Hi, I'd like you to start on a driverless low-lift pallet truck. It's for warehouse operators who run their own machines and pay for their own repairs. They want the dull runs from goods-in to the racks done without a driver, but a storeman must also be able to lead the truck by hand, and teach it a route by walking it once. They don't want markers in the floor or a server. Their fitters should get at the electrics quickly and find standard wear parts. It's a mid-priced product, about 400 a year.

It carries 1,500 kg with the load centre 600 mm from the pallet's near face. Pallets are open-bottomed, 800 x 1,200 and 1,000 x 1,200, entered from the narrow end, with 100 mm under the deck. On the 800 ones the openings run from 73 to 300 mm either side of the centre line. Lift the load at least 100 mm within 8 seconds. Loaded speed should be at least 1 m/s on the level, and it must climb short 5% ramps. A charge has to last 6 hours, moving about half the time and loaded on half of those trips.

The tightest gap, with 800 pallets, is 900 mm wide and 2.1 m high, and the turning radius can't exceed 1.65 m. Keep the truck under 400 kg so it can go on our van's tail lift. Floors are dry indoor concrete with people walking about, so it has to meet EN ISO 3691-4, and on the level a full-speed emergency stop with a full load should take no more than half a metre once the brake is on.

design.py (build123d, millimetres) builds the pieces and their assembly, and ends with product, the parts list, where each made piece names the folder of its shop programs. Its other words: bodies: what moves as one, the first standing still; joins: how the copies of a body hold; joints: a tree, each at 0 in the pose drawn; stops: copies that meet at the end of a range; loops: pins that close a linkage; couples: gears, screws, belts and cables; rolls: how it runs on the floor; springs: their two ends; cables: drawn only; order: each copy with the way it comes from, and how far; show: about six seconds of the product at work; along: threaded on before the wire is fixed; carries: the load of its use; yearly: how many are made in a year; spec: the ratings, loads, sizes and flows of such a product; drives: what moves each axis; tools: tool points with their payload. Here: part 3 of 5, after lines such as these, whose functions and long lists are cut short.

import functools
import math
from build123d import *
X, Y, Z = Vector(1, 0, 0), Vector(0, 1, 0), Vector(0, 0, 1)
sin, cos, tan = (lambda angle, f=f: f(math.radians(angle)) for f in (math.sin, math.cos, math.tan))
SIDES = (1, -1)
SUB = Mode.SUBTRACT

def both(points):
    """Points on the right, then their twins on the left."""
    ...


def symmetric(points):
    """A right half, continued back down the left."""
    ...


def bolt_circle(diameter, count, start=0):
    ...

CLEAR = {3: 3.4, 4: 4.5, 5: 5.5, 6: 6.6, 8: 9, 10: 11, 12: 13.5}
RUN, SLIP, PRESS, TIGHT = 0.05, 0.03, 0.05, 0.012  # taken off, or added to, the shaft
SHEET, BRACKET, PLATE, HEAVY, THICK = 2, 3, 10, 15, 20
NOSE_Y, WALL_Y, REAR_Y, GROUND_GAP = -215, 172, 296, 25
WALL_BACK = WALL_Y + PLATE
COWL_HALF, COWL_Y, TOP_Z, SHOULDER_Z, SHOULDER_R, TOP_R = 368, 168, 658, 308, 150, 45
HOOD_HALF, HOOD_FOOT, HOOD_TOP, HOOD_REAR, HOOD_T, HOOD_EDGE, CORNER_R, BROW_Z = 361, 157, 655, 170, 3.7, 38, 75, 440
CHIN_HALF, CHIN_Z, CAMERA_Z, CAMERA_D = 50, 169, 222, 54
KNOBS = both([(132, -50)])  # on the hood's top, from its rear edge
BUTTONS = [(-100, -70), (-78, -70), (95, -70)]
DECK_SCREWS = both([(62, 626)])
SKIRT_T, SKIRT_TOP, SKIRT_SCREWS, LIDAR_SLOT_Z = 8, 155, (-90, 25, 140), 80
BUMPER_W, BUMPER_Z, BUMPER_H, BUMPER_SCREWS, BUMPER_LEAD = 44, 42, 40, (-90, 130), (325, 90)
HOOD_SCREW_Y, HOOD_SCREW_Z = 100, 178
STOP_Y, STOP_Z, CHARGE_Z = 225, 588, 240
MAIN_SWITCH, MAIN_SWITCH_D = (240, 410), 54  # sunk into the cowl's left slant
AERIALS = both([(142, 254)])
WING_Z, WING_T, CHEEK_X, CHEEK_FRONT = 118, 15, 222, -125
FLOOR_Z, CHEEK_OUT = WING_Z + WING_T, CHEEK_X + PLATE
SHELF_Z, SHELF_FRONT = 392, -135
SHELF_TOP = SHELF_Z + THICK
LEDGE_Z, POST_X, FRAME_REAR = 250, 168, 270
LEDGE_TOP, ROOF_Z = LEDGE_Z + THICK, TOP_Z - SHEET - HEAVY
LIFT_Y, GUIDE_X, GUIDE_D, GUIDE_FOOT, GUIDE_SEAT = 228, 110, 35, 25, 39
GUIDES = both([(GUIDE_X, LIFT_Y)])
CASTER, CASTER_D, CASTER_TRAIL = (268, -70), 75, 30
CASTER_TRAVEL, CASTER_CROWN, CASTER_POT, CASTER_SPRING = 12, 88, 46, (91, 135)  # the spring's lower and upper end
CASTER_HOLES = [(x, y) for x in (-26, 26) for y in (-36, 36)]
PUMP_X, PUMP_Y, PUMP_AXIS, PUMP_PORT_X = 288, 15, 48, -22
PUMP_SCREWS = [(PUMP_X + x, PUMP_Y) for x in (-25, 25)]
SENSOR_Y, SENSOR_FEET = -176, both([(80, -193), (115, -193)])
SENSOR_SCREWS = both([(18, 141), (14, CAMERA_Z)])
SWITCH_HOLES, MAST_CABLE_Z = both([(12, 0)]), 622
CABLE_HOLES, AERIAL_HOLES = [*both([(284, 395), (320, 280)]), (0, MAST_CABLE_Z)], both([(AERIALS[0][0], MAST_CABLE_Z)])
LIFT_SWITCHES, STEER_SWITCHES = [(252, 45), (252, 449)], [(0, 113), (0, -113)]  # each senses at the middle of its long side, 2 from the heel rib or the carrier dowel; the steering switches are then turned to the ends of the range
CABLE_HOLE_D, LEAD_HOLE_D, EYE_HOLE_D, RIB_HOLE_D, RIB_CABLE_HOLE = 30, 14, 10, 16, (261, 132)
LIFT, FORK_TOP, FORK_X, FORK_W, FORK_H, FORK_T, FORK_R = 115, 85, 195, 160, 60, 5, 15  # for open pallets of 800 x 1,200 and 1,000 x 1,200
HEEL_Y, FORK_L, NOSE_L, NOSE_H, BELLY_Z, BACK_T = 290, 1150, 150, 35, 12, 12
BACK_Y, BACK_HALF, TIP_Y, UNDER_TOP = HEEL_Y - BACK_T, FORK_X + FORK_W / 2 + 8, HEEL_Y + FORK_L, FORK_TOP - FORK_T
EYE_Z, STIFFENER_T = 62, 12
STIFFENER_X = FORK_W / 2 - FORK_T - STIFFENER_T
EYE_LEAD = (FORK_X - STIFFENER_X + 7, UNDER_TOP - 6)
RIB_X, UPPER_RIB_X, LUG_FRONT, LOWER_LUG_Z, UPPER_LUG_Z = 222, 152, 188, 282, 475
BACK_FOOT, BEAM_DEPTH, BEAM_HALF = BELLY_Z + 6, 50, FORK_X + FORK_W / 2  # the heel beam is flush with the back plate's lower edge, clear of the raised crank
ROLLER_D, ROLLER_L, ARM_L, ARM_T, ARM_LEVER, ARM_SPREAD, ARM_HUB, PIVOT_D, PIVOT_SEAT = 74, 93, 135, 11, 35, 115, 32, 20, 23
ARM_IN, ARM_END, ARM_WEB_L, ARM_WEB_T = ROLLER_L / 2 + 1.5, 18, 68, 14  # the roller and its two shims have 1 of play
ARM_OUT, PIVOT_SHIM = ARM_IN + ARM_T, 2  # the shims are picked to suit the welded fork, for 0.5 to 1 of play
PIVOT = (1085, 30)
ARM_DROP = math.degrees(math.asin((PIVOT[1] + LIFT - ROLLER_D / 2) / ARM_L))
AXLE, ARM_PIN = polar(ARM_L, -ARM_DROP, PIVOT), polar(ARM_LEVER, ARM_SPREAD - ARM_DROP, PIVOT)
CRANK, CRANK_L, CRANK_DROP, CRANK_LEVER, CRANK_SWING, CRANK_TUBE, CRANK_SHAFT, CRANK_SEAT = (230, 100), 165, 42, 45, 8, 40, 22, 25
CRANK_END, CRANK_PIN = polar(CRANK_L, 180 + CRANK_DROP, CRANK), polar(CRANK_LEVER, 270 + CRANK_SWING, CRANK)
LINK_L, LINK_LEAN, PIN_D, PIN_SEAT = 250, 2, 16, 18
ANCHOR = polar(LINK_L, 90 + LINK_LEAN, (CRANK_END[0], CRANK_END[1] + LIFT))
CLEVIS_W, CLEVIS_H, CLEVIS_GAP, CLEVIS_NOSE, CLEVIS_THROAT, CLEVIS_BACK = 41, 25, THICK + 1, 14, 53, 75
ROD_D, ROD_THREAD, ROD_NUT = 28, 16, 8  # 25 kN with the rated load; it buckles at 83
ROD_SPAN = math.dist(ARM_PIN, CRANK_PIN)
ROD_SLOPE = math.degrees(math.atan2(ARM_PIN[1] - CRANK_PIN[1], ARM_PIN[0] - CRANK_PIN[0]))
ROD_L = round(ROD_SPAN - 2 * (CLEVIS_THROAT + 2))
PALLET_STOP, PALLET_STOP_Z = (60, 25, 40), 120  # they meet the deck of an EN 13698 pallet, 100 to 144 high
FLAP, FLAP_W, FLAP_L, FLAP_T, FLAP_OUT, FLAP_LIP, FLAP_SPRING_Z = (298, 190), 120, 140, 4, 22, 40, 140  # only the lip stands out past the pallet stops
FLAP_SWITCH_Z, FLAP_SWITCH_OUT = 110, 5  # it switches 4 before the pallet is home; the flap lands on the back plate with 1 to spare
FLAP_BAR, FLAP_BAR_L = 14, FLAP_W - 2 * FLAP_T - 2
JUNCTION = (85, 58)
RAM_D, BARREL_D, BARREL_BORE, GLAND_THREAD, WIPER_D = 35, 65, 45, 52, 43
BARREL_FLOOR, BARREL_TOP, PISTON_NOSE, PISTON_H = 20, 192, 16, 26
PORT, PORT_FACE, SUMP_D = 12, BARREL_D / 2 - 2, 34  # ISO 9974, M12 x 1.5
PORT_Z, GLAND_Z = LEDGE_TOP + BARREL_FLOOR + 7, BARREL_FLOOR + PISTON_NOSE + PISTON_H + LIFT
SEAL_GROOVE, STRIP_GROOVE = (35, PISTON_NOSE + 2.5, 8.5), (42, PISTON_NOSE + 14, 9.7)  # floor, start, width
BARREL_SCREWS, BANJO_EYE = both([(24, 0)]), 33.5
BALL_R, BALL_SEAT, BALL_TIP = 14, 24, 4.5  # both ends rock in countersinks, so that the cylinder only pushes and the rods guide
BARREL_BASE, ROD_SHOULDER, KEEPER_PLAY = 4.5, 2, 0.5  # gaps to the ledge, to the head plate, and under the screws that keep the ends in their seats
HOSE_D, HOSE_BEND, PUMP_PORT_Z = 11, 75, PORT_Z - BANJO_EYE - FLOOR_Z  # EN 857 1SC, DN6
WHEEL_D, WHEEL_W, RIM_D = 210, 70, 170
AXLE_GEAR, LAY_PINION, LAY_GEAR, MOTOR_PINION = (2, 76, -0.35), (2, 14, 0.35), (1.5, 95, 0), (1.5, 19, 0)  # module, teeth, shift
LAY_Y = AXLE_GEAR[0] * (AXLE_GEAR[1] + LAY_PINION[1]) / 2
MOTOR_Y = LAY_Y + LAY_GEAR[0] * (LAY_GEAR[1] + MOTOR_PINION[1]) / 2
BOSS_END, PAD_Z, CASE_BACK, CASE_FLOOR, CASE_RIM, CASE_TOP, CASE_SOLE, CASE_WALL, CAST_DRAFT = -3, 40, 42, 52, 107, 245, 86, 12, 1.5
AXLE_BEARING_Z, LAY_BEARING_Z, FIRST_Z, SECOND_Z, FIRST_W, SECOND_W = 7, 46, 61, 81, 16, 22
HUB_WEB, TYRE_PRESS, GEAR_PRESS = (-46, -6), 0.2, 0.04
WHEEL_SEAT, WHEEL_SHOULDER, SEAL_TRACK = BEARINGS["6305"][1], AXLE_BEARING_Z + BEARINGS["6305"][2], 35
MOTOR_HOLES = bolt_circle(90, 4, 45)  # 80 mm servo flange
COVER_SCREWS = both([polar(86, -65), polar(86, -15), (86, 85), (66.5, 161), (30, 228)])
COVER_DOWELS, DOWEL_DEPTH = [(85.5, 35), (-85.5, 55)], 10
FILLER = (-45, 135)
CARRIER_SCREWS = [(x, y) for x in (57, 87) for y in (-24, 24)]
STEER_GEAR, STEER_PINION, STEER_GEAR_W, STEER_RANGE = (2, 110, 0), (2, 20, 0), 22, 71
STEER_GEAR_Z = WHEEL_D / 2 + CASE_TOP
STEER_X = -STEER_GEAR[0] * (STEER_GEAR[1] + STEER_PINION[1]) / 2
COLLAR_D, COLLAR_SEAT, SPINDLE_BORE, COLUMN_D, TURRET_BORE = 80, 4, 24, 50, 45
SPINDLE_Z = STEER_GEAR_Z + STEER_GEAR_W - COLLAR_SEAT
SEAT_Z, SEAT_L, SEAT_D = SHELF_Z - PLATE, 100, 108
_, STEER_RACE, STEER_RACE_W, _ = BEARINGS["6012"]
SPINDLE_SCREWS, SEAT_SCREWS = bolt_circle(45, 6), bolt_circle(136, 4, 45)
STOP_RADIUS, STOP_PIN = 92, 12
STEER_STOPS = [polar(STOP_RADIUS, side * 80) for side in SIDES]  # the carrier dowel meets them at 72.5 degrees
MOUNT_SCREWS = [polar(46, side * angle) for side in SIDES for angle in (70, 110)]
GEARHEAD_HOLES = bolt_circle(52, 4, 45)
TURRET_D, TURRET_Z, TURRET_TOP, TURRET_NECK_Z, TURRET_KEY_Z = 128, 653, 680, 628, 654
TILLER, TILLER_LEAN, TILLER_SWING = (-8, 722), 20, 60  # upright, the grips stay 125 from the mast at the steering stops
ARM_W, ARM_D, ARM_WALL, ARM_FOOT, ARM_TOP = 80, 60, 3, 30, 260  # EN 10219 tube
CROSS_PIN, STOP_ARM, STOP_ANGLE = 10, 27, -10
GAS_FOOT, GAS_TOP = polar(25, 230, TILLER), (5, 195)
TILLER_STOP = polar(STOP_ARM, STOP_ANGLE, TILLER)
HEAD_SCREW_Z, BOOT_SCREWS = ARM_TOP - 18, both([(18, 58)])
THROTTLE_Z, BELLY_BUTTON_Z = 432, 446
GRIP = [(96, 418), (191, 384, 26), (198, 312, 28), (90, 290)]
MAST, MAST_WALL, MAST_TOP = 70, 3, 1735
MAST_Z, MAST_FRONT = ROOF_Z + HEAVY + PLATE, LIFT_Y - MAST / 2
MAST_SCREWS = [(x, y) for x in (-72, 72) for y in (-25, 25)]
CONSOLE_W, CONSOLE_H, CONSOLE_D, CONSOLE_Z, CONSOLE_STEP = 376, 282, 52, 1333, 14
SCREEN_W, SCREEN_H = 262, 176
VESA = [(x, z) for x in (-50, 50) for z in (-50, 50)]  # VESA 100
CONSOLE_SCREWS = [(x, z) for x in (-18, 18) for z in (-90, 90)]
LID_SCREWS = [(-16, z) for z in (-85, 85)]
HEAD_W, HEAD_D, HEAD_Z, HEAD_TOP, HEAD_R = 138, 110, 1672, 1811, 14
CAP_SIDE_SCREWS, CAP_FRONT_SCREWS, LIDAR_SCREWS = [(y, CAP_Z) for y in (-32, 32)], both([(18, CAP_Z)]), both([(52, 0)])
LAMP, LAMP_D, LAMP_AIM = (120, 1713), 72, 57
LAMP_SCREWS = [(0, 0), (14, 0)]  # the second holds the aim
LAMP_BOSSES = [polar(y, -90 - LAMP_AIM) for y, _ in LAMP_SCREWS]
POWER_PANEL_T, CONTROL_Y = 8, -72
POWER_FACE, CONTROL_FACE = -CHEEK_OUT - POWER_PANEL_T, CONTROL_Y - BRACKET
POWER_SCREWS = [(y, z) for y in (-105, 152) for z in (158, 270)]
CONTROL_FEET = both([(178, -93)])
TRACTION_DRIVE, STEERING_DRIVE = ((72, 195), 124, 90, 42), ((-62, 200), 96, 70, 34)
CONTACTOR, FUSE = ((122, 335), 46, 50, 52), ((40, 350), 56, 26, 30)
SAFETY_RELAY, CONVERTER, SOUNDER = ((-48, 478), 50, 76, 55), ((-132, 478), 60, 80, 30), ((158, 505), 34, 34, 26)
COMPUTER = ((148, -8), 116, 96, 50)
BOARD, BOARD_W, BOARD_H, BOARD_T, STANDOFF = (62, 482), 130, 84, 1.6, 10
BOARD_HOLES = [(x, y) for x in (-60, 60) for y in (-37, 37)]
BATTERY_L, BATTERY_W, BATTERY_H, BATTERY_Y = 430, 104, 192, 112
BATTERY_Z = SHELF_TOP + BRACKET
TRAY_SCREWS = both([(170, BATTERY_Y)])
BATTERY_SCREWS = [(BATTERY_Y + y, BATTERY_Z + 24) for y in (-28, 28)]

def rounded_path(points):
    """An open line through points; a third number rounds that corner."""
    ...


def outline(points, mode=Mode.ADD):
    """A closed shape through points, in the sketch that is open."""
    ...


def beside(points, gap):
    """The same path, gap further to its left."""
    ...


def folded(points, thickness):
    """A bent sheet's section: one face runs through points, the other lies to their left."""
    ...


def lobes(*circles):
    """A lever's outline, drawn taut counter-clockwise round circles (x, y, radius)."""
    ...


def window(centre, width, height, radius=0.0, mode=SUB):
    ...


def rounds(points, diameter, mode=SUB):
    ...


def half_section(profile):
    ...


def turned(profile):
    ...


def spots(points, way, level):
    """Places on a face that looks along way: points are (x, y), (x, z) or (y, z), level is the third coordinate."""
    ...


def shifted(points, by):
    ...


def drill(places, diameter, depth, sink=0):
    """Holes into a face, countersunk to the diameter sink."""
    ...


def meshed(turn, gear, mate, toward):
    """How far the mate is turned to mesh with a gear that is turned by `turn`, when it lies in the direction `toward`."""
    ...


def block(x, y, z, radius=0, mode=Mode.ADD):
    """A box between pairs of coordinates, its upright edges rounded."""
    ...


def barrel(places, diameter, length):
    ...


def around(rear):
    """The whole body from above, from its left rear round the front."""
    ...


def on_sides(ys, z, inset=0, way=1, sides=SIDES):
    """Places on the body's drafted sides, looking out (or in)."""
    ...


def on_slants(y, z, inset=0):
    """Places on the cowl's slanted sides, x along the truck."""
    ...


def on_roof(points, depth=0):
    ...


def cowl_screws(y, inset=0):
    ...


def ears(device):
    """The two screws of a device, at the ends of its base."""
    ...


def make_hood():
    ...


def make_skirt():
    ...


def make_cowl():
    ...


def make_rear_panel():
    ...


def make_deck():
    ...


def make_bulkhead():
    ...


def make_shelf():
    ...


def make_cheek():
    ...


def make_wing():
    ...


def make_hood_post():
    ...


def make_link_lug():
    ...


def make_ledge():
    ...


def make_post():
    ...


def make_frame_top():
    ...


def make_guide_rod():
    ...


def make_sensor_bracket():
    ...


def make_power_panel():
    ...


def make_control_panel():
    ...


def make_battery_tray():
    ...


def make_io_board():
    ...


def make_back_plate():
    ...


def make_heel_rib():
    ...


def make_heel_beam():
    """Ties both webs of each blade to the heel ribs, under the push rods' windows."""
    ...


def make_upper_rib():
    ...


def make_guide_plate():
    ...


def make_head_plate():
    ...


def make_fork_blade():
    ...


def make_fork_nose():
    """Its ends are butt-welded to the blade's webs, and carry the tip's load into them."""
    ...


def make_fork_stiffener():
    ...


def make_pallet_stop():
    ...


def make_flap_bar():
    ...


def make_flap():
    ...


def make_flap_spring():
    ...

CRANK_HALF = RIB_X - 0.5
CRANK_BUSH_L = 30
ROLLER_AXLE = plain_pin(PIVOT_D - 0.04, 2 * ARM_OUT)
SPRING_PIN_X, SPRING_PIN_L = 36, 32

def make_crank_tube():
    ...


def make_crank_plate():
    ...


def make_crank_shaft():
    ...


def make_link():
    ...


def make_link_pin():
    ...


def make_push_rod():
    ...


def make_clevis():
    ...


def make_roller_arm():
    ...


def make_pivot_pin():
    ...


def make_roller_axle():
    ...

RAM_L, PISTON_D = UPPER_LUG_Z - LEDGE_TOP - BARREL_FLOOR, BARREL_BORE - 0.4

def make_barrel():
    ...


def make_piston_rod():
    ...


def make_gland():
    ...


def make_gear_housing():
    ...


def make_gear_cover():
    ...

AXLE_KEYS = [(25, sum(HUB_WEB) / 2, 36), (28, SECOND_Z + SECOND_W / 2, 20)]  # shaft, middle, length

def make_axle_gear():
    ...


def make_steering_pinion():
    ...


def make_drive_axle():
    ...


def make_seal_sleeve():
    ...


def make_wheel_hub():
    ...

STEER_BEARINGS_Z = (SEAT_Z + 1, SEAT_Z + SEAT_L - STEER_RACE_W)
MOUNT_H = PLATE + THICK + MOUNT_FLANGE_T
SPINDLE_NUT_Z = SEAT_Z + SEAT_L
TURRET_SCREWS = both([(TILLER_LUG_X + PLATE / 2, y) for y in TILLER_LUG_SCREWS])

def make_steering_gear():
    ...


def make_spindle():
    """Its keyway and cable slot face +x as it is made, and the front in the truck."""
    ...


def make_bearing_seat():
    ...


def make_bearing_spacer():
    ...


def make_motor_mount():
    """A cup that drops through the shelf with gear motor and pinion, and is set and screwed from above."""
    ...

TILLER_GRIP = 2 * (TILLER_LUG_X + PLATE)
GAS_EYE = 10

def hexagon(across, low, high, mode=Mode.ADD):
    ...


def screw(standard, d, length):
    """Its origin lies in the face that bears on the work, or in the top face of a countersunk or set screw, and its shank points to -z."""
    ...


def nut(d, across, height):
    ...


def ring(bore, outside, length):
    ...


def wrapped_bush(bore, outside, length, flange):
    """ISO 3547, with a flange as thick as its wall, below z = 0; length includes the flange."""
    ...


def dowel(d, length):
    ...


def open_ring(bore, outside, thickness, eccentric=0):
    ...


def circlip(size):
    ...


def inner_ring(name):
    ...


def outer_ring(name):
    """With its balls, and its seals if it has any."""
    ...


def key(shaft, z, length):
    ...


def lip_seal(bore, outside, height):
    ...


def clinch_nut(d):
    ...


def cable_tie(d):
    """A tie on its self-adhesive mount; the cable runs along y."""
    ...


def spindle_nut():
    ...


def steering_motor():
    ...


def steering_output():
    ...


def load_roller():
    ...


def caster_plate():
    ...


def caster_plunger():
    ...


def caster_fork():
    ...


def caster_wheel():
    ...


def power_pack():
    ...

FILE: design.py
def banjo():
    with BuildPart() as p:
        revolve(half_section([(7, -12), (PORT, -12, 0.8), (PORT, 0), (18, 0), (18, BANJO_EYE - 7), (24, BANJO_EYE - 7), (24, BANJO_EYE + 7), (0, BANJO_EYE + 7), (0, BANJO_EYE + 3), (7, BANJO_EYE + 3)]), Axis.Z)
        hexagon(19, BANJO_EYE + 7, BANJO_EYE + 12)
        barrel(spots([(0, BANJO_EYE)], X, 8), 13, 24)
        drill(spots([(0, BANJO_EYE)], X, 32), 5, 32)
    return p.part


def battery():
    with BuildPart() as p:
        block((-BATTERY_L / 2, BATTERY_L / 2), (-BATTERY_W / 2, BATTERY_W / 2), (0, BATTERY_H))
        fillet(p.edges(), 5)
        block((-BATTERY_L / 2, BATTERY_L / 2), (-15, 15), (0, 4), mode=SUB)  # between its two runners
        block((-BATTERY_L / 2 - 22, -BATTERY_L / 2), (-28, 28), (52, 76), 3)  # keyed plug for power, charging and CAN
        block((BATTERY_L / 2, BATTERY_L / 2 + 24), (-36, 36), (70, 80), 6)  # handle
        block((BATTERY_L / 2, BATTERY_L / 2 + 16), (-27, 27), (70, 80), mode=SUB)
        drill(spots(shifted(BATTERY_SCREWS, (-BATTERY_Y, -BATTERY_Z)), -X, -BATTERY_L / 2), 6, 12)
    return p.part


def device(sizes, sockets, fins=0):
    """A cased unit on a base with two ears. Its keyed sockets (along, side, row) stand out of the top edge (1), the bottom edge (-1) or the lid (0), there in rows."""
    _, length, width, height = sizes
    with BuildPart() as p:
        block((-length / 2 - 11, length / 2 + 11), (-8, 8), (0, 4), 3)
        block((-length / 2, length / 2), (-width / 2, width / 2), (0, height), 3)
        for k in range(fins):
            x = (k + 0.5) * (length - 16) / fins - length / 2 + 8
            block((x - 2, x + 2), (-width / 2, width / 2), (height - 6, height), mode=SUB)
        for along, side, *row in sockets:
            block((along - 7, along + 7), *((sorted((side * width / 2, side * (width / 2 + 8))), (9, 23)) if side else ((sum(row) - 7, sum(row) + 7), (height - 6, height + 8))))
        drill(spots(ears(((0, 0), length)), Z, 4), CLEAR[4], 4)
    return p.part


def limit_switch():
    with BuildPart() as p:
        block((-20, 20), (-13, 13), (0, 12), 2)
        drill(spots(SWITCH_HOLES, Z, 12), CLEAR[4], 12)
    return p.part


def barrel_sensor(d, length):
    return turned([(0, -length - 10), (0.7 * d, -length - 10), (0.7 * d, -length), (d, -length), (d, 0, 0.5), (0, 0)])


def bumper():
    with BuildPart() as p:
        with BuildSketch(Plane.XY.offset(BUMPER_Z - BUMPER_H / 2)):
            folded(around(160), -BUMPER_W)
        extrude(amount=BUMPER_H)
        outer = rounded_path(beside(around(160), -BUMPER_W))
        fillet([e for e in p.edges() if abs(e.tangent_at().Z) < 0.1 and outer.distance_to(Vector((e @ 0.5).X, (e @ 0.5).Y)) < 0.01], 17)
        drill([*on_sides(BUMPER_SCREWS, BUMPER_Z, 0, -1), *spots(both([(110, BUMPER_Z)]), Y, NOSE_Y)], 5, 10)
    return p.part


def obstacle_lidar():
    eye = NOSE_Y - SENSOR_Y - 2  # just ahead of the skirt, so that it sees along the front to both sides
    with BuildPart() as p:
        block((-30, 30), (eye - 26, 0), (122, 164), 8)
        with Locations((0, eye)):
            add(turned([(0, 88), (44, 88, -4), (50, 122), (0, 122)]))
        block((-40, -30), (-20, -6), (146, 160))
        drill(spots(SENSOR_SCREWS[::2], Y, 0), 4, 9)
    return p.part


def camera():
    length = SENSOR_Y - NOSE_Y + 2
    with BuildPart() as p:
        revolve(half_section([(0, 0), (CAMERA_D, 0), (CAMERA_D, length, -2), (0, length)]), Axis.Z)
        drill(spots(both([(11, 0)]), Z, length), 15, 4)
        drill(spots(both([(SENSOR_SCREWS[1][0], 0)]), -Z, 0), 4, 9)
    return p.part


def camera_lens():
    return turned([(0, 0), (15, 0), (15, 3, -1), (0, 3)])


def stop_button():
    return turned([(0, -42), (21, -42), (21, -14), (22, -14), (22, 2), (29, 2), (29, 11), (18, 11), (18, 16), (36, 16), (36, 27, -7), (0, 27)])


def stop_guard():
    with BuildPart() as p:
        revolve(half_section([(22.5, 0), (60, 0), (64, 30, -1), (58, 30, -1), (55, 2), (22.5, 2)]), Axis.Z)
        with BuildSketch(Plane.YZ):
            window((0, 30), 32, 40, 12, Mode.ADD)
        extrude(amount=40, both=True, mode=SUB)
    return p.part


def charging_socket():
    return turned([(0, -34), (21, -34), (21, -14), (22, -14), (22, 0), (30, 0), (30, 3, 1), (16, 3), (16, -8), (0, -8)])


def main_switch():
    with BuildPart() as p:
        revolve(half_section([(0, -50), (48, -50, 2), (48, -18), (MAIN_SWITCH_D, -18), (MAIN_SWITCH_D, 0), (64, 0), (64, 3, 1), (48, 3), (44, -14), (0, -14)]), Axis.Z)
        block((-19, 19), (-4, 4), (-14, 2), 3)  # handle
    return p.part


def push_button():
    return turned([(0, -20), (10, -20), (10, -10), (12, -10), (12, 0), (16, 0), (16, 4, 1), (10, 4), (10, 7, -1), (0, 7)])


def star_knob():
    with BuildPart() as p:
        with BuildSketch(Plane.XY.offset(4)) as star:
            Circle(23)
            rounds(bolt_circle(58, 6), 20)
            fillet(star.vertices(), 3)
        extrude(amount=12)
        revolve(half_section([(0, -14), (6, -14, 0.6), (6, 0), (20, 0), (22, 4), (0, 4)]), Axis.Z)
    return p.part


def aerial():
    return turned([(0, -15), (8, -15, 0.6), (8, 0), (20, 0), (20, 8, -3), (11, 10), (9, 34), (7, 82, -3), (0, 82)])


def navigation_lidar():
    top = HEAD_TOP - MAST_TOP - PLATE
    with BuildPart() as p:
        revolve(half_section([(0, 0), (84, 0), (84, top - 3), (74, top - 3), (82, top + 19), (84, top + 19), (84, top + 24, -2), (0, top + 24)]), Axis.Z)
        block((-60, 60), (-10, 10), (0, 5), 5)
        drill(spots(LIDAR_SCREWS, Z, 5), CLEAR[4], 5)
    return p.part


def lamp():
    with BuildPart() as p:
        revolve(half_section([(0, -26), (40, -26), (LAMP_D, -6, -14), (LAMP_D, 40, 1), (LAMP_D - 5, 40), (LAMP_D - 5, 35), (0, 35)]), Axis.Z)
        for x in (-24, -16, -8, 8, 16, 24):  # fins
            block((x - 2, x + 2), (-40, 40), (-30, -10), mode=SUB)
        barrel(spots(LAMP_BOSSES, X, -LAMP_D / 2 - 2), 16, LAMP_D + 4)
        for side in SIDES:
            drill(spots(LAMP_BOSSES, X * side, side * (LAMP_D / 2 + 2)), 6, 11)
    return p.part


def lamp_lens():
    return turned([(0, 35), (LAMP_D - 5, 35), (LAMP_D - 5, 42, -4), (0, 44)])


def screen():
    with BuildPart() as p:
        block((-SCREEN_W / 2, SCREEN_W / 2), (-SCREEN_H / 2, SCREEN_H / 2), (0, 5), 8)
        block((7 - SCREEN_W / 2, SCREEN_W / 2 - 7), (7 - SCREEN_H / 2, SCREEN_H / 2 - 7), (-36, 0), 4)
        barrel(spots(VESA, -Z, -36), 14, CONSOLE_D - SHEET - 36)
        block((3 - SCREEN_W / 2, SCREEN_W / 2 - 3), (3 - SCREEN_H / 2, SCREEN_H / 2 - 3), (3, 5), 6, SUB)
        drill(spots(VESA, -Z, SHEET - CONSOLE_D), 4, 10)
    return p.part


def screen_border():
    with BuildPart() as p:
        block((4 - SCREEN_W / 2, SCREEN_W / 2 - 4), (4 - SCREEN_H / 2, SCREEN_H / 2 - 4), (3, 5), 5)
        block((-112, 112), (-69, 69), (3, 5), mode=SUB)
    return p.part


def screen_glass():
    with BuildPart() as p:
        block((-111, 111), (-68, 68), (3, 5))
    return p.part


def lofted(rows):
    """A smooth body along z through rounded sections (z, half width, half depth, radius)."""
    with BuildPart() as p:
        for z, half, deep, radius in rows:
            with BuildSketch(Plane.XY.offset(z)):
                RectangleRounded(2 * half, 2 * deep, radius)
        loft()
    return p.part


@functools.cache
def tiller_head():
    with BuildPart() as p:
        add(lofted([(ARM_TOP, 76, 33, 16), (272, 96, 37, 22), (295, 101, 39, 24), (330, 97, 40, 24), (362, 93, 39, 24), (388, 89, 35, 22)]))
        block((-48, 48), (-42, 42), (382, BELLY_BUTTON_Z - 6), 12)
        block((-30, 30), (-24, 24), (BELLY_BUTTON_Z - 6, 480), 6)
        wide, deep, end = ARM_W / 2 - ARM_WALL, ARM_D / 2 - ARM_WALL, HEAD_SCREW_Z - 14
        block((1.5 - wide, wide - 1.5), (1.5 - deep, deep - 1.5), (end, ARM_TOP), 5)  # spigot, clear of the tube's seam; its ribs have a lead-in, and are pared to suit the tube
        for planes, half in (([Plane.XZ.offset(y) for y in (-12, 12)], wide), ([Plane.YZ.offset(x) for x in (-20, 20)], deep)):
            with BuildSketch(*planes):
                outline(symmetric([(half - 1.5, end), (half, end + 6), (half, ARM_TOP)]))
            extrude(amount=4.5, both=True)
        for x in (-72, -48, 48, 72):  # keys for lifting, lowering, horn and crawling
            block((x - 8, x + 8), (34, 42), (322, 352), 2)
        for side in SIDES:
            path = Plane.XZ * rounded_path([(side * x, *rest) for x, *rest in GRIP])
            with BuildSketch(Plane(path @ 0, z_dir=path % 0)):
                Circle(14.5)
            sweep(path=path)
            drill(spots([(y, HEAD_SCREW_Z) for y in (-12, 12)], X * side, side * (ARM_W / 2 - ARM_WALL)), 5, 12)
        barrel(spots([(0, 304)], -Y, -36), 38, 18)  # key switch and key
        block((-2, 2), (-74, -54), (293, 315), 1.5)
        barrel(spots([(0, 335)], -Y, -36), 14, 15)  # pilot lamp
        drill(spots([(0, THROTTLE_Z - 8)], X, 48), 12.2, 96)
    return p.part


def tiller_head_cover():
    with BuildPart() as p:
        with BuildSketch(Plane.XZ.offset(30)):
            outline(symmetric([(56, 290, 8), (56, 345, 200), (44, 404, 8)]))
        extrude(amount=18)
        fillet(p.edges().group_by(Axis.Y)[0], 5)
        add(tiller_head(), mode=SUB)
    return p.part


def belly_button():
    with BuildPart() as p:
        add(lofted([(BELLY_BUTTON_Z, 47, 44, 14), (470, 48, 45, 15), (492, 48, 41, 17), (508, 42, 31, 17), (516, 30, 19, 13), (519, 16, 9, 7)]))
        block((-30.1, 30.1), (-24.1, 24.1), (BELLY_BUTTON_Z, 485), 6, SUB)
    return p.part


def throttle():
    with BuildPart() as p:
        for side in SIDES:
            for x, drum, wing in ((48.3, 30, 32), (89, 21, 22)):
                with BuildSketch(Plane.YZ.offset(side * x)):
                    lobes((0, 0, drum), (-10, wing, 9))
            loft()
            with Locations(*spots([(-16, 23)], X * side, side * 56)):  # thumb wing
                add(turned([(0, 0), (22, 0), (22, 45, -8), (0, 45)]))
        barrel(spots([(0, 0)], X, -50), 12, 100)
    return p.part


def gas_eye(z):
    with Locations(*spots([(0, z)], X, -GAS_EYE / 2)):
        add(ring(CROSS_PIN, 17, GAS_EYE))


def gas_tube():
    with BuildPart() as p:
        revolve(half_section([(0, -7), (8, -7), (8, -14), (19, -14, 2), (19, -135, 1), (8.1, -135), (8.1, -40), (0, -40)]), Axis.Z)
        gas_eye(0)
    return p.part


def gas_rod():
    with BuildPart() as p:
        barrel([Pos(0, 0, 7)], 8, 125)
        gas_eye(0)
    return p.part


def shoulder_screw(d, shoulder, length, head, height):
    with BuildPart() as p:
        revolve(half_section([(0, -9), (d, -9, 0.5), (d, 0), (shoulder, 0), (shoulder, length), (head, length), (head, length + height, 0.5), (0, length + height)]), Axis.Z)
        hexagon(shoulder / 2, length + 2, length + height, SUB)
    return p.part


def grommet(hole, grip):
    bore = max(hole - 8, hole / 2)
    return turned([(bore, -2), (hole + 4, -2, -1), (hole + 4, 0), (hole, 0), (hole, grip), (hole + 2, grip), (hole - 2, grip + 2), (bore, grip + 2)])


# ================================================================ places
def along_x(x, y, z, way=1, turn=0):
    """A piece's z along the truck's x (or against it); its x is turned from +y toward +z."""
    return Plane((x, y, z), x_dir=(0, cos(turn), sin(turn)), z_dir=(way, 0, 0)).location


def on_face(point, way, level):
    """A device on a panel, upright."""
    return Plane(spots([point], way, level)[0].position, x_dir=Z.cross(way) if way.Z == 0 else X, z_dir=way).location


def turn_x(y, z, angle, x=0):
    return Pos(x, y, z) * Rot(angle, 0, 0)


def moved(by, places):
    return [by * place for place in places]


RAISED = Pos(0, 0, LIFT)
FORKS = [RAISED * Pos(side * FORK_X, 0, 0) for side in SIDES]
GEARBOX = along_x(0, 0, WHEEL_D / 2)
LAY_TURN = meshed(0, AXLE_GEAR, LAY_PINION, 90)
LAY = GEARBOX * Pos(0, LAY_Y, 0) * Rot(0, 0, LAY_TURN)
MOTOR = GEARBOX * Pos(0, MOTOR_Y, PAD_Z)
ROTOR = MOTOR * Rot(0, 0, meshed(LAY_TURN, LAY_GEAR, MOTOR_PINION, 90))
STEER_MOTOR = Pos(STEER_X, 0, SHELF_Z)
STEER_OUTPUT = STEER_MOTOR * Rot(0, 0, meshed(0, STEER_GEAR, STEER_PINION, 180))
COLUMN = Pos(0, 0, SPINDLE_Z) * Rot(0, 0, -90)
CYLINDER, PISTON = Pos(0, LIFT_Y, LEDGE_TOP), Pos(0, LIFT_Y, LEDGE_TOP + BARREL_FLOOR + LIFT)
TILLER_ARM = turn_x(*TILLER, TILLER_LEAN)
GAS_END = tuple((TILLER_ARM * Pos(0, *GAS_TOP)).position)[1:]
GAS_LEAN = math.degrees(math.atan2(GAS_FOOT[0] - GAS_END[0], GAS_END[1] - GAS_FOOT[1]))
THROTTLE = TILLER_ARM * Pos(0, 0, THROTTLE_Z - 8)
MAST_AXIS, CONSOLE = Pos(0, LIFT_Y, 0), Pos(0, MAST_FRONT, CONSOLE_Z)
SCREEN = on_face((0, CONSOLE_Z), -Y, MAST_FRONT - CONSOLE_D)
LAMP_AT = turn_x(*LAMP, 90 + LAMP_AIM)
CAMERA = on_face((0, CAMERA_Z), -Y, SENSOR_Y)
CASTERS = [Pos(*at) for at in both([CASTER])]

JOINT_PINS = [ANCHOR, (CRANK_END[0], CRANK_END[1] + LIFT), (CRANK_PIN[0], CRANK_PIN[1] + LIFT), (ARM_PIN[0], ARM_PIN[1] + LIFT)]
PINS = [along_x(side * (FORK_X + CLEVIS_W / 2), *at, -side) for at in JOINT_PINS for side in SIDES]
AXLES = [fork * along_x(0, *AXLE) for fork in FORKS]
ARMS = [fork * turn_x(*PIVOT, -ARM_DROP) for fork in FORKS]
PIVOT_ENDS = [fork * along_x(side * STIFFENER_X, *PIVOT, side) for fork in FORKS for side in SIDES]
BARREL_KEEPERS, ROD_KEEPER = moved(CYLINDER, spots(BARREL_SCREWS, -Z, BARREL_BASE)), PISTON * Pos(0, 0, RAM_L + BALL_TIP)
PUMP, ISOLATOR = Pos(PUMP_X, PUMP_Y, FLOOR_Z), on_slants(*MAIN_SWITCH)[1]
PUMP_BANJO = PUMP * Pos(PUMP_PORT_X, 0, PUMP_PORT_Z) * Rot(0, 0, 90)
HOOD_SCREWS = on_sides([HOOD_SCREW_Y], HOOD_SCREW_Z, HOOD_T)
ROLLER_ENDS = [fork * along_x(end * ROLLER_L / 2, *AXLE, -end) for fork in FORKS for end in SIDES]
RODS = [fork * turn_x(*CRANK_PIN, ROD_SLOPE) for fork in FORKS]
ROD_ENDS = [rod * end for rod in RODS for end in (Pos(), Pos(0, ROD_SPAN, 0) * Rot(0, 0, 180))]
TILLER_PINS = [along_x(TILLER_GRIP / 2, *at, -1) for at in (TILLER, GAS_FOOT, TILLER_STOP)]
UPPER_GAS_PIN = along_x(ARM_W / 2, *GAS_END, -1)
LIMIT_SWITCHES = [*(Plane((x, WALL_BACK, z), x_dir=Z, z_dir=Y).location for x, z in LIFT_SWITCHES), *(Rot(0, 0, side * (STEER_RANGE - 90)) * on_face(at, -Z, SHELF_Z) for at, side in zip(STEER_SWITCHES, SIDES))]
STOPS, CHARGER = on_slants(STOP_Y, STOP_Z), spots([(STOP_Y, CHARGE_Z)], -X, -COWL_HALF)[0]
MOUNT_HEADS = spots(shifted(MOUNT_SCREWS, (STEER_X, 0)), Z, SEAT_Z + MOUNT_H)
UNIT_NUTS = spots([hole for unit in (SAFETY_RELAY, CONVERTER, SOUNDER) for hole in ears(unit)], Y, CONTROL_Y)
LID_NUTS = [CONSOLE * at for side in SIDES for at in spots(LID_SCREWS, -X * side, side * (CONSOLE_W / 2 - 2 * SHEET))]
TIE_FOOT = 4
LOOP_TIES = {d: on_face((x, 512), Y, CONTROL_Y) for d, x in ((8, -112), (5, -88), (4, -66))}  # by cable: motor, encoder and brake, where their steering loops begin
FORK_TIES = [RAISED * on_face((side * EYE_LEAD[0], y), -Z, UNDER_TOP) for side in SIDES for y in (1280, 960, 640, 330)]
BOARD_AT = on_face(BOARD, -Y, CONTROL_Y - STANDOFF)
JUNCTION_BOX = (JUNCTION, 50, 36, 24)
SAFETY_SOCKETS = {name: (16 * (k - 1), *edge) for edge, names in (
    ((1,), ("left stop",)), ((0, 24), ("reset", "tiller head", "tiller switch")), ((0, 8), ("24 V", "charger", "CAN")), ((0, -8), ("steering drive", "contactor", "enable")),
    ((0, -24), ("traction drive", "STO", "forks")), ((-1,), ("bumper", "lidar", "right stop"))) for k, name in enumerate(names)}
DEVICES = {  # sizes, place, sockets, fins
    "Traction drive": (TRACTION_DRIVE, on_face(TRACTION_DRIVE[0], -X, POWER_FACE), [*((along, 1) for along in range(-50, 51, 20)), (40, 0), (20, 0)], 10),
    "Steering drive": (STEERING_DRIVE, on_face(STEERING_DRIVE[0], -X, POWER_FACE), [*((along, 1) for along in range(-40, 41, 16)), (-25, 0), (25, 0)], 8),
    "Contactor": (CONTACTOR, on_face(CONTACTOR[0], -X, POWER_FACE), [(0, -1), (-14, 1), (14, 1), (0, 0)], 0),
    "Fuse": (FUSE, on_face(FUSE[0], -X, POWER_FACE), [(-18, 1), (18, 1), (0, 0)], 0),
    "Safety relay": (SAFETY_RELAY, on_face(SAFETY_RELAY[0], -Y, CONTROL_FACE), list(SAFETY_SOCKETS.values()), 0),
    "Converter": (CONVERTER, on_face(CONVERTER[0], -Y, CONTROL_FACE), [(-18, 1), (-18, 0), (18, 0)], 5),
    "Sounder": (SOUNDER, on_face(SOUNDER[0], -Y, CONTROL_FACE), [(0, -1)], 3),
    "Computer": (COMPUTER, on_face(COMPUTER[0], Z, SHELF_TOP), [(along, 0) for along in range(-48, 49, 16)], 10),
    "Junction box": (JUNCTION_BOX, RAISED * on_face(JUNCTION, -Y, BACK_Y), [(-14, 1), (14, 1), (-14, 0), (14, 0)], 0)}


def device_screws(*names):
    return [DEVICES[name][1] * Pos(*hole, 4) for name in names for hole in ears(((0, 0), DEVICES[name][0][1]))]


SCREWS = {  # standard, thread, length, places
    "Seat screw": ("ISO10642", 10, 30, spots(SEAT_SCREWS, Z, SHELF_TOP)),
    "Gearhead screw": ("ISO4762", 5, 20, spots(shifted(GEARHEAD_HOLES, (STEER_X, 0)), -Z, SEAT_Z)),
    "Mount screw": ("ISO4762", 8, 25, moved(Pos(0, 0, 1.6), MOUNT_HEADS)),
    "Motor screw": ("ISO4762", 6, 16, moved(MOTOR, spots(MOTOR_HOLES, -Z, -8))),
    "Cover screw": ("ISO4762", 6, 35, moved(GEARBOX, spots(COVER_SCREWS, Z, CASE_RIM + THICK))),
    "Filler plug": ("ISO4026", 10, 12, moved(GEARBOX, spots([FILLER], Z, CASE_RIM + THICK))),
    "Spindle screw": ("ISO10642", 8, 35, spots(SPINDLE_SCREWS, -Z, STEER_GEAR_Z)),
    "Carrier screw": ("ISO10642", 10, 40, spots(CARRIER_SCREWS, Z, STEER_GEAR_Z + STEER_GEAR_W)),
    "Caster screw": ("ISO4762", 8, 16, [caster * at for caster in CASTERS for at in spots(CASTER_HOLES, -Z, WING_Z - 4)]),
    "Guide set screw": ("ISO4026", 8, 20, spots(both([(GUIDE_X, ROOF_Z + HEAVY / 2)]), Y, LIFT_Y + (GUIDE_D - RUN) / 2 + 20)),
    "Crank set screw": ("ISO4026", 8, 20, spots(both([(RIB_X + HEAVY / 2, CRANK[1] + LIFT)]), -Y, CRANK[0] - (CRANK_SHAFT - RUN) / 2 - 20)),
    "Pump screw": ("ISO4762", 8, 30, spots(PUMP_SCREWS, -Z, WING_Z)),
    "Switch screw": ("ISO4762", 4, 20, [at * Pos(*hole, 12) for at in LIMIT_SWITCHES for hole in SWITCH_HOLES]),
    "Power unit screw": ("ISO4762", 4, 10, device_screws("Traction drive", "Steering drive", "Contactor", "Fuse")),
    "Control unit screw": ("ISO4762", 4, 10, device_screws("Safety relay", "Converter", "Sounder")),
    "Computer screw": ("ISO4762", 4, 12, device_screws("Computer")),
    "Junction screw": ("ISO4762", 4, 12, device_screws("Junction box")),
    "Board screw": ("ISO4762", 3, 8, moved(BOARD_AT, spots(BOARD_HOLES, Z, BOARD_T))),
    "Power panel screw": ("ISO4762", 6, 16, spots(POWER_SCREWS, -X, POWER_FACE)),
    "Control panel screw": ("ISO4762", 6, 16, spots(CONTROL_FEET, Z, SHELF_TOP + BRACKET)),
    "Tray screw": ("ISO7380", 5, 12, spots(TRAY_SCREWS, Z, BATTERY_Z)),
    "Battery screw": ("ISO4762", 6, 12, spots(BATTERY_SCREWS, -X, -BATTERY_L / 2 - BRACKET)),
    "Sensor screw": ("ISO7380", 4, 10, spots(SENSOR_SCREWS, Y, SENSOR_Y + BRACKET)),
    "Bracket screw": ("ISO4762", 5, 12, spots(SENSOR_FEET, Z, FLOOR_Z + BRACKET)),
    "Bumper screw": ("ISO7380", 5, 16, [*on_sides(BUMPER_SCREWS, BUMPER_Z, SKIRT_T, -1), *spots(both([(110, BUMPER_Z)]), Y, NOSE_Y + SKIRT_T)]),
    "Skirt screw": ("ISO10642", 5, 20, on_sides(SKIRT_SCREWS, WING_Z + WING_T / 2)),
    "Cowl screw": ("ISO7380", 5, 12, cowl_screws(WALL_Y + PLATE / 2)),
    "Deck screw": ("ISO7380", 5, 10, spots(DECK_SCREWS, -Y, WALL_Y - SHEET)),
    "Axle set screw": ("ISO4026", 6, 8, [arm * at for arm in ARMS for at in spots(both([(ARM_IN + ARM_T / 2, 0)]), Y, ARM_L + ROLLER_AXLE[1][0] / 2 + 8)]),
    "Flap spring screw": ("ISO7380", 4, 10, spots([(0, FLAP_SPRING_Z + LIFT)], Y, HEEL_Y + FLAP_OUT)),
    "Lug screw": ("ISO10642", 6, 35, spots(TURRET_SCREWS, -Z, TURRET_Z)),
    "Turret set screw": ("ISO4026", 8, 16, spots([(0, TURRET_NECK_Z + 10)], Y, (TURRET_BORE - SLIP) / 2 + 16)),
    "Boot screw": ("ISO7380", 4, 12, moved(TILLER_ARM, spots(BOOT_SCREWS, Y, ARM_D / 2 + 4))),
    "Tiller head screw": ("ISO7380", 5, 12, [TILLER_ARM * at for side in SIDES for at in spots([(y, HEAD_SCREW_Z) for y in (-12, 12)], X * side, side * ARM_W / 2)]),
    "Mast screw": ("ISO4762", 10, 25, spots(shifted(MAST_SCREWS, (0, LIFT_Y)), Z, MAST_Z)),
    "Console screw": ("ISO7380", 6, 12, moved(CONSOLE, spots(CONSOLE_SCREWS, -Y, -SHEET))),
    "Screen screw": ("ISO7380", 4, 10, moved(CONSOLE, spots(VESA, Y, 0))),
    "Lid screw": ("ISO7380", 4, 6, [CONSOLE * at for side in SIDES for at in spots(LID_SCREWS, X * side, side * CONSOLE_W / 2)]),
    "Lidar screw": ("ISO4762", 4, 12, moved(MAST_AXIS, spots(LIDAR_SCREWS, Z, MAST_TOP + PLATE + 5))),
    "Head cover screw": ("ISO7380", 4, 10, [MAST_AXIS * at for side in SIDES for at in spots(CAP_SIDE_SCREWS, X * side, side * HEAD_W / 2)]),
    "Lamp bracket screw": ("ISO7380", 5, 12, spots(CAP_FRONT_SCREWS, -Y, LIFT_Y - HEAD_D / 2 - BRACKET)),
    "Lamp screw": ("ISO7380", 6, 12, [at for side in SIDES for at in spots(shifted(LAMP_SCREWS, LAMP), X * side, side * (LAMP_D / 2 + 2 + BRACKET))])}


def placed(shape, places):
    return [place * shape for place in places]


def screws(name):
    return placed(screw(*SCREWS[name][:3]), SCREWS[name][3])


def fitted(name):
    sizes, place, sockets, fins = DEVICES[name]
    return place * device(sizes, sockets, fins)


def clip_seats(pin, grip):
    return [pin * Rot(180, 0, 0), pin * Pos(0, 0, grip + 0.2)]


def plates(shape, inner, thickness, place=Pos()):
    """A plate that is drawn from x = 0, once on each side."""
    return [place * Pos(x, 0, 0) * shape for x in (inner, -inner - thickness)]


if __name__ == "__main__":
    assembly = Compound(children=[
        Pos(0, WALL_Y, 0) * make_bulkhead(),  # Bulkhead-1
        Pos(0, 0, SHELF_Z) * make_shelf(),  # Shelf-1
        *plates(make_cheek(), CHEEK_X, PLATE),  # Cheek
        *placed(make_wing(), [Pos(0, 0, WING_Z), Pos(0, 0, FLOOR_Z) * Rot(0, 180, 0)]),  # Wing
        *placed(make_hood_post(), [Plane(at.position, x_dir=Plane(at).z_dir, z_dir=Z).location for at in on_sides([HOOD_SCREW_Y], FLOOR_Z, HOOD_T)]),  # Hood post
        *plates(make_link_lug(), FORK_X - THICK / 2, THICK, Pos(0, *ANCHOR)),  # Link lug
        Pos(0, LIFT_Y, LEDGE_Z) * make_ledge(),  # Ledge-1
        *plates(make_post(), POST_X, PLATE, Pos(0, WALL_BACK, LEDGE_Z)),  # Post
        Pos(0, LIFT_Y, ROOF_Z) * make_frame_top(),  # Frame top-1
        *placed(make_guide_rod(), spots(GUIDES, Z, LEDGE_TOP)),  # Guide rod
        make_hood(),  # Hood-1
        *placed(shoulder_screw(6, 8, 4, 13, 5.5), HOOD_SCREWS),  # Hood screw
        make_skirt(),  # Skirt-1
        bumper(),  # Bumper-1
        make_cowl(),  # Cowl-1
        Pos(0, REAR_Y - SHEET, 0) * make_rear_panel(),  # Rear panel-1
        make_deck(),  # Deck-1
        *placed(clinch_nut(6), [at * Rot(180, 0, 0) for at in on_roof(KNOBS, HOOD_T + SHEET)]),  # Clinch nut
        *placed(star_knob(), on_roof(KNOBS)),  # Hood knob
        *placed(push_button(), on_roof(BUTTONS, HOOD_T)),  # Deck button
        *placed(nut(12, 14, 3), on_roof(BUTTONS, HOOD_T + SHEET + 3)),  # Button nut
        *placed(stop_guard(), STOPS),  # Stop guard
        *placed(stop_button(), STOPS),  # Stop button
        CHARGER * charging_socket(),  # Charging socket-1
        *placed(nut(22, 27, 6), [at * Pos(0, 0, -SHEET - 6) for at in (*STOPS, CHARGER)]),  # Panel nut
        ISOLATOR * main_switch(),  # Main switch-1
        ISOLATOR * Pos(0, 0, -SHEET - 10) * nut(MAIN_SWITCH_D, 60, 10),  # Main switch nut-1
        *placed(aerial(), spots(AERIALS, Z, TOP_Z)),  # Aerial
        *placed(caster_plate(), CASTERS),  # Caster plate
        *placed(caster_plunger(), CASTERS),  # Caster plunger
        *placed(ring(20, 28, CASTER_SPRING[1] - CASTER_SPRING[0]), [at * Pos(0, 0, CASTER_SPRING[0]) for at in CASTERS]),  # Caster spring
        *placed(caster_fork(), CASTERS),  # Caster fork
        *placed(caster_wheel(), [at * along_x(0, CASTER_TRAIL, CASTER_D / 2) for at in CASTERS]),  # Caster wheel
        make_sensor_bracket(),  # Sensor bracket-1
        Pos(0, SENSOR_Y, 0) * obstacle_lidar(),  # Obstacle lidar-1
        CAMERA * camera(),  # Camera-1
        *placed(camera_lens(), moved(CAMERA, spots(both([(11, 0)]), Z, SENSOR_Y - NOSE_Y - 2))),  # Camera lens
        PUMP * power_pack(),  # Power pack-1
        PUMP_BANJO * banjo(),  # Pump banjo-1
        Pos(POWER_FACE, 0, 0) * make_power_panel(),  # Power panel-1
        make_control_panel(),  # Control panel-1
        *placed(clinch_nut(4), UNIT_NUTS),  # Unit nut
        LOOP_TIES[8] * cable_tie(8),  # Motor cable tie-1
        LOOP_TIES[5] * cable_tie(5),  # Encoder cable tie-1
        LOOP_TIES[4] * cable_tie(4),  # Brake cable tie-1
        *placed(grommet(CABLE_HOLE_D, PLATE), spots(CABLE_HOLES, Y, WALL_Y)),  # Bulkhead grommet
        *placed(grommet(LEAD_HOLE_D, PLATE), spots(AERIAL_HOLES, Y, WALL_Y)),  # Aerial grommet
        on_face(both([BUMPER_LEAD])[1], -Z, FLOOR_Z) * grommet(LEAD_HOLE_D, WING_T),  # Wing grommet-1
        fitted("Traction drive"),  # Traction drive-1
        fitted("Steering drive"),  # Steering drive-1
        fitted("Contactor"),  # Contactor-1
        fitted("Fuse"),  # Fuse-1
        fitted("Safety relay"),  # Safety relay-1
        fitted("Converter"),  # Converter-1
        fitted("Sounder"),  # Sounder-1
        fitted("Computer"),  # Computer-1
        fitted("Junction box"),  # Junction box-1
        BOARD_AT * make_io_board(),  # IO board-1
        *placed(ring(3, 4.2, STANDOFF), spots(shifted(BOARD_HOLES, BOARD), -Y, CONTROL_Y)),  # Standoff
        Pos(0, BATTERY_Y, SHELF_TOP) * make_battery_tray(),  # Battery tray-1
        Pos(0, BATTERY_Y, BATTERY_Z) * battery(),  # Battery-1
        *placed(limit_switch(), LIMIT_SWITCHES),  # Limit switch

        CYLINDER * make_barrel(),  # Barrel-1
        PISTON * make_piston_rod(),  # Piston rod-1
        PISTON * Pos(0, 0, SEAL_GROOVE[1] + 7.5) * Rot(180, 0, 0) * lip_seal(SEAL_GROOVE[0], BARREL_BORE + 1.4, 7),  # Piston seal-1
        PISTON * Pos(0, 0, STRIP_GROOVE[1] + 0.1) * open_ring(STRIP_GROOVE[0], BARREL_BORE - RUN, STRIP_GROOVE[2] - 0.2),  # Wear strip-1
        CYLINDER * Pos(0, 0, BARREL_TOP) * make_gland(),  # Gland-1
        CYLINDER * Pos(0, 0, BARREL_TOP + 5) * lip_seal(RAM_D - 1, WIPER_D, 5),  # Wiper-1
        on_face((0, PORT_Z), -Y, LIFT_Y - PORT_FACE) * banjo(),  # Banjo-1
        *placed(shoulder_screw(6, 8, BARREL_BASE + THICK + KEEPER_PLAY, 13, 5.5), BARREL_KEEPERS),  # Barrel screw
        ROD_KEEPER * shoulder_screw(8, 10, THICK - BALL_TIP + KEEPER_PLAY, 16, 7),  # Piston rod screw-1

        RAISED * Pos(0, BACK_Y, 0) * make_back_plate(),  # Back plate-1
        *plates(make_heel_rib(), RIB_X, HEAVY, RAISED),  # Heel rib
        RAISED * Pos(0, BACK_Y, BACK_FOOT) * make_heel_beam(),  # Heel beam-1
        RAISED * on_face(RIB_CABLE_HOLE, -X, RIB_X + HEAVY) * grommet(RIB_HOLE_D, HEAVY),  # Rib grommet-1
        *placed(grommet(EYE_HOLE_D, BACK_T), moved(RAISED, spots(both([EYE_LEAD]), Y, BACK_Y))),  # Photocell grommet
        *placed(cable_tie(3), FORK_TIES),  # Fork tie
        *plates(make_upper_rib(), UPPER_RIB_X, PLATE, RAISED * Pos(0, BACK_Y, LOWER_LUG_Z + THICK)),  # Upper rib
        RAISED * Pos(0, LIFT_Y, LOWER_LUG_Z) * make_guide_plate(),  # Guide plate-1
        RAISED * Pos(0, LIFT_Y, UPPER_LUG_Z) * make_head_plate(),  # Head plate-1
        *placed(wrapped_bush(GUIDE_D, GUIDE_SEAT, 26, 47), [at for z in (LOWER_LUG_Z, UPPER_LUG_Z) for at in spots(GUIDES, -Z, z + THICK + LIFT)]),  # Guide bush
        *placed(make_fork_blade(), FORKS),  # Fork blade
        *placed(make_fork_nose(), [fork * Pos(0, TIP_Y, UNDER_TOP) for fork in FORKS]),  # Fork nose
        *placed(make_fork_stiffener(), [fork * Pos(x, 0, 0) for fork in FORKS for x in (STIFFENER_X, -STIFFENER_X - STIFFENER_T)]),  # Fork stiffener
        *placed(wrapped_bush(PIVOT_D, PIVOT_SEAT, 16.5, 30), PIVOT_ENDS),  # Pivot bush
        *placed(ring(PIVOT_D, 28, PIVOT_SHIM), [at * Pos(0, 0, ARM_OUT + 0.25 - STIFFENER_X) for at in PIVOT_ENDS]),  # Pivot shim
        *placed(barrel_sensor(18, 36), [fork * spots([(0, EYE_Z)], Y, TIP_Y)[0] for fork in FORKS]),  # Photocell
        *placed(nut(18, 24, 4), [fork * Plane((0, TIP_Y - FORK_T, EYE_Z), x_dir=X, z_dir=-Y).location for fork in FORKS]),  # Photocell nut
        RAISED * spots([(0, FLAP_SWITCH_Z)], Y, HEEL_Y + FLAP_SWITCH_OUT)[0] * barrel_sensor(12, 22),  # Pallet switch-1
        RAISED * on_face((0, FLAP_SWITCH_Z), -Y, BACK_Y) * nut(12, 17, 4),  # Pallet switch nut-1
        *placed(make_pallet_stop(), [fork * Pos(0, HEEL_Y + PALLET_STOP[1] / 2, PALLET_STOP_Z) for fork in FORKS]),  # Pallet stop
        RAISED * Pos(0, HEEL_Y + FLAP_BAR / 2, FLAP[1]) * make_flap_bar(),  # Flap bar-1
        RAISED * Pos(0, *FLAP) * make_flap(),  # Flap-1
        *placed(shoulder_screw(5, 6, FLAP_T + 2, 10, 4.5), [RAISED * along_x(side * FLAP_BAR_L / 2, *FLAP, side) for side in SIDES]),  # Flap pivot
        RAISED * spots([(0, FLAP_SPRING_Z)], Y, HEEL_Y - 4)[0] * make_flap_spring(),  # Flap spring-1

        RAISED * along_x(0, *CRANK) * make_crank_tube(),  # Crank tube-1
        *plates(make_crank_plate(), FORK_X - THICK / 2, THICK, RAISED * Pos(0, *CRANK)),  # Crank plate
        RAISED * along_x(0, *CRANK) * make_crank_shaft(),  # Crank shaft-1
        *placed(ring(CRANK_SHAFT, CRANK_SEAT, CRANK_BUSH_L), [RAISED * along_x(side * CRANK_HALF, *CRANK, -side) for side in SIDES]),  # Crank bush
        *placed(make_link(), [turn_x(*JOINT_PINS[1], LINK_LEAN, side * FORK_X + x) for side in SIDES for x in (CLEVIS_GAP / 2, -CLEVIS_W / 2)]),  # Link
        *placed(make_link_pin(), PINS),  # Link pin
        *placed(circlip(PIN_D), [at * Pos(0, 0, CLEVIS_W + 0.2) for at in PINS]),  # Link circlip
        *placed(ring(PIN_D, PIN_SEAT, THICK), [at * Pos(0, 0, (CLEVIS_W - THICK) / 2) for at in PINS]),  # Link bush
        *placed(make_push_rod(), [rod * spots([(0, 0)], Y, (ROD_SPAN - ROD_L) / 2)[0] for rod in RODS]),  # Push rod
        *placed(make_clevis(), ROD_ENDS),  # Clevis
        *placed(nut(ROD_THREAD, 24, ROD_NUT), [end * Plane((0, CLEVIS_BACK, 0), x_dir=X, z_dir=Y).location for end in ROD_ENDS]),  # Rod nut
        *placed(make_roller_arm(), ARMS),  # Roller arm
        *placed(make_pivot_pin(), [arm * along_x(0, 0, 0, 1, 90) for arm in ARMS]),  # Pivot pin
        *placed(dowel(5, SPRING_PIN_L), [arm * Pos(SPRING_PIN_X, 0, -SPRING_PIN_L / 2) for arm in ARMS]),  # Spring pin
        *placed(make_roller_axle(), AXLES),  # Roller axle
        *placed(load_roller(), AXLES),  # Load roller
        *placed(inner_ring("6204"), ROLLER_ENDS),  # Roller bearing inner
        *placed(outer_ring("6204"), ROLLER_ENDS),  # Roller bearing outer
        *placed(ring(20, 28, 1), [at * Pos(0, 0, -1) for at in ROLLER_ENDS]),  # Roller shim

        Pos(0, 0, SEAT_Z) * make_bearing_seat(),  # Bearing seat-1
        *placed(inner_ring("6012"), [Pos(0, 0, z) for z in STEER_BEARINGS_Z]),  # Steering bearing inner
        *placed(outer_ring("6012"), [Pos(0, 0, z) for z in STEER_BEARINGS_Z]),  # Steering bearing outer
        Pos(0, 0, STEER_BEARINGS_Z[0] + STEER_RACE_W) * make_bearing_spacer(),  # Bearing spacer-1
        COLUMN * make_spindle(),  # Spindle-1
        Pos(0, 0, SPINDLE_NUT_Z) * spindle_nut(),  # Spindle nut-1
        Pos(0, 0, STEER_GEAR_Z) * make_steering_gear(),  # Steering gear-1
        Pos(STOP_RADIUS, 0, STEER_GEAR_Z - 12) * dowel(STOP_PIN, 50),  # Carrier dowel-1
        *placed(dowel(STOP_PIN, 32), spots(STEER_STOPS, -Z, SHELF_TOP)),  # Steering stop
        Pos(STEER_X, 0, SEAT_Z) * make_motor_mount(),  # Motor mount-1
        *placed(ring(8.4, 16, 1.6), MOUNT_HEADS),  # Mount washer
        STEER_MOTOR * steering_motor(),  # Steering motor-1
        STEER_OUTPUT * steering_output(),  # Steering output-1
        STEER_OUTPUT * Pos(0, 0, STEER_GEAR_Z - 2 - SHELF_Z) * make_steering_pinion(),  # Steering pinion-1
        STEER_OUTPUT * Pos(0, 0, STEER_GEAR_Z - 3 - SHELF_Z) * circlip(14),  # Steering circlip-1

        GEARBOX * make_gear_housing(),  # Gear housing-1
        GEARBOX * Pos(0, 0, CASE_RIM) * make_gear_cover(),  # Gear cover-1
        *placed(dowel(6, 24), moved(GEARBOX, spots(COVER_DOWELS, Z, CASE_RIM - 10))),  # Cover dowel
        GEARBOX * make_drive_axle(),  # Drive axle-1
        GEARBOX * Pos(0, 0, AXLE_BEARING_Z) * inner_ring("6305"),  # Wheel bearing inner-1
        GEARBOX * Pos(0, 0, AXLE_BEARING_Z) * outer_ring("6305"),  # Wheel bearing outer-1
        GEARBOX * Pos(0, 0, CASE_RIM) * inner_ring("6005"),  # Axle bearing inner-1
        GEARBOX * Pos(0, 0, CASE_RIM) * outer_ring("6005"),  # Axle bearing outer-1
        GEARBOX * Pos(0, 0, AXLE_BEARING_Z - 2) * open_ring(WHEEL_SEAT - 7.5, WHEEL_SEAT + 3, 2),  # Bore circlip-1
        GEARBOX * Pos(0, 0, BOSS_END) * lip_seal(SEAL_TRACK - 1, WHEEL_SEAT, 7),  # Oil seal-1
        GEARBOX * Pos(0, 0, HUB_WEB[1]) * make_seal_sleeve(),  # Seal sleeve-1
        GEARBOX * key(*AXLE_KEYS[0]),  # Wheel key-1
        GEARBOX * key(*AXLE_KEYS[1]),  # Gear key-1
        GEARBOX * Pos(0, 0, SECOND_Z) * make_axle_gear(),  # Axle gear-1
        GEARBOX * Pos(0, 0, SECOND_Z + SECOND_W) * circlip(28),  # Axle circlip-1
        GEARBOX * make_wheel_hub(),  # Wheel hub-1
        GEARBOX * Pos(0, 0, -WHEEL_W / 2) * ring(RIM_D, RIM_D + 8, WHEEL_W),  # Tyre band-1
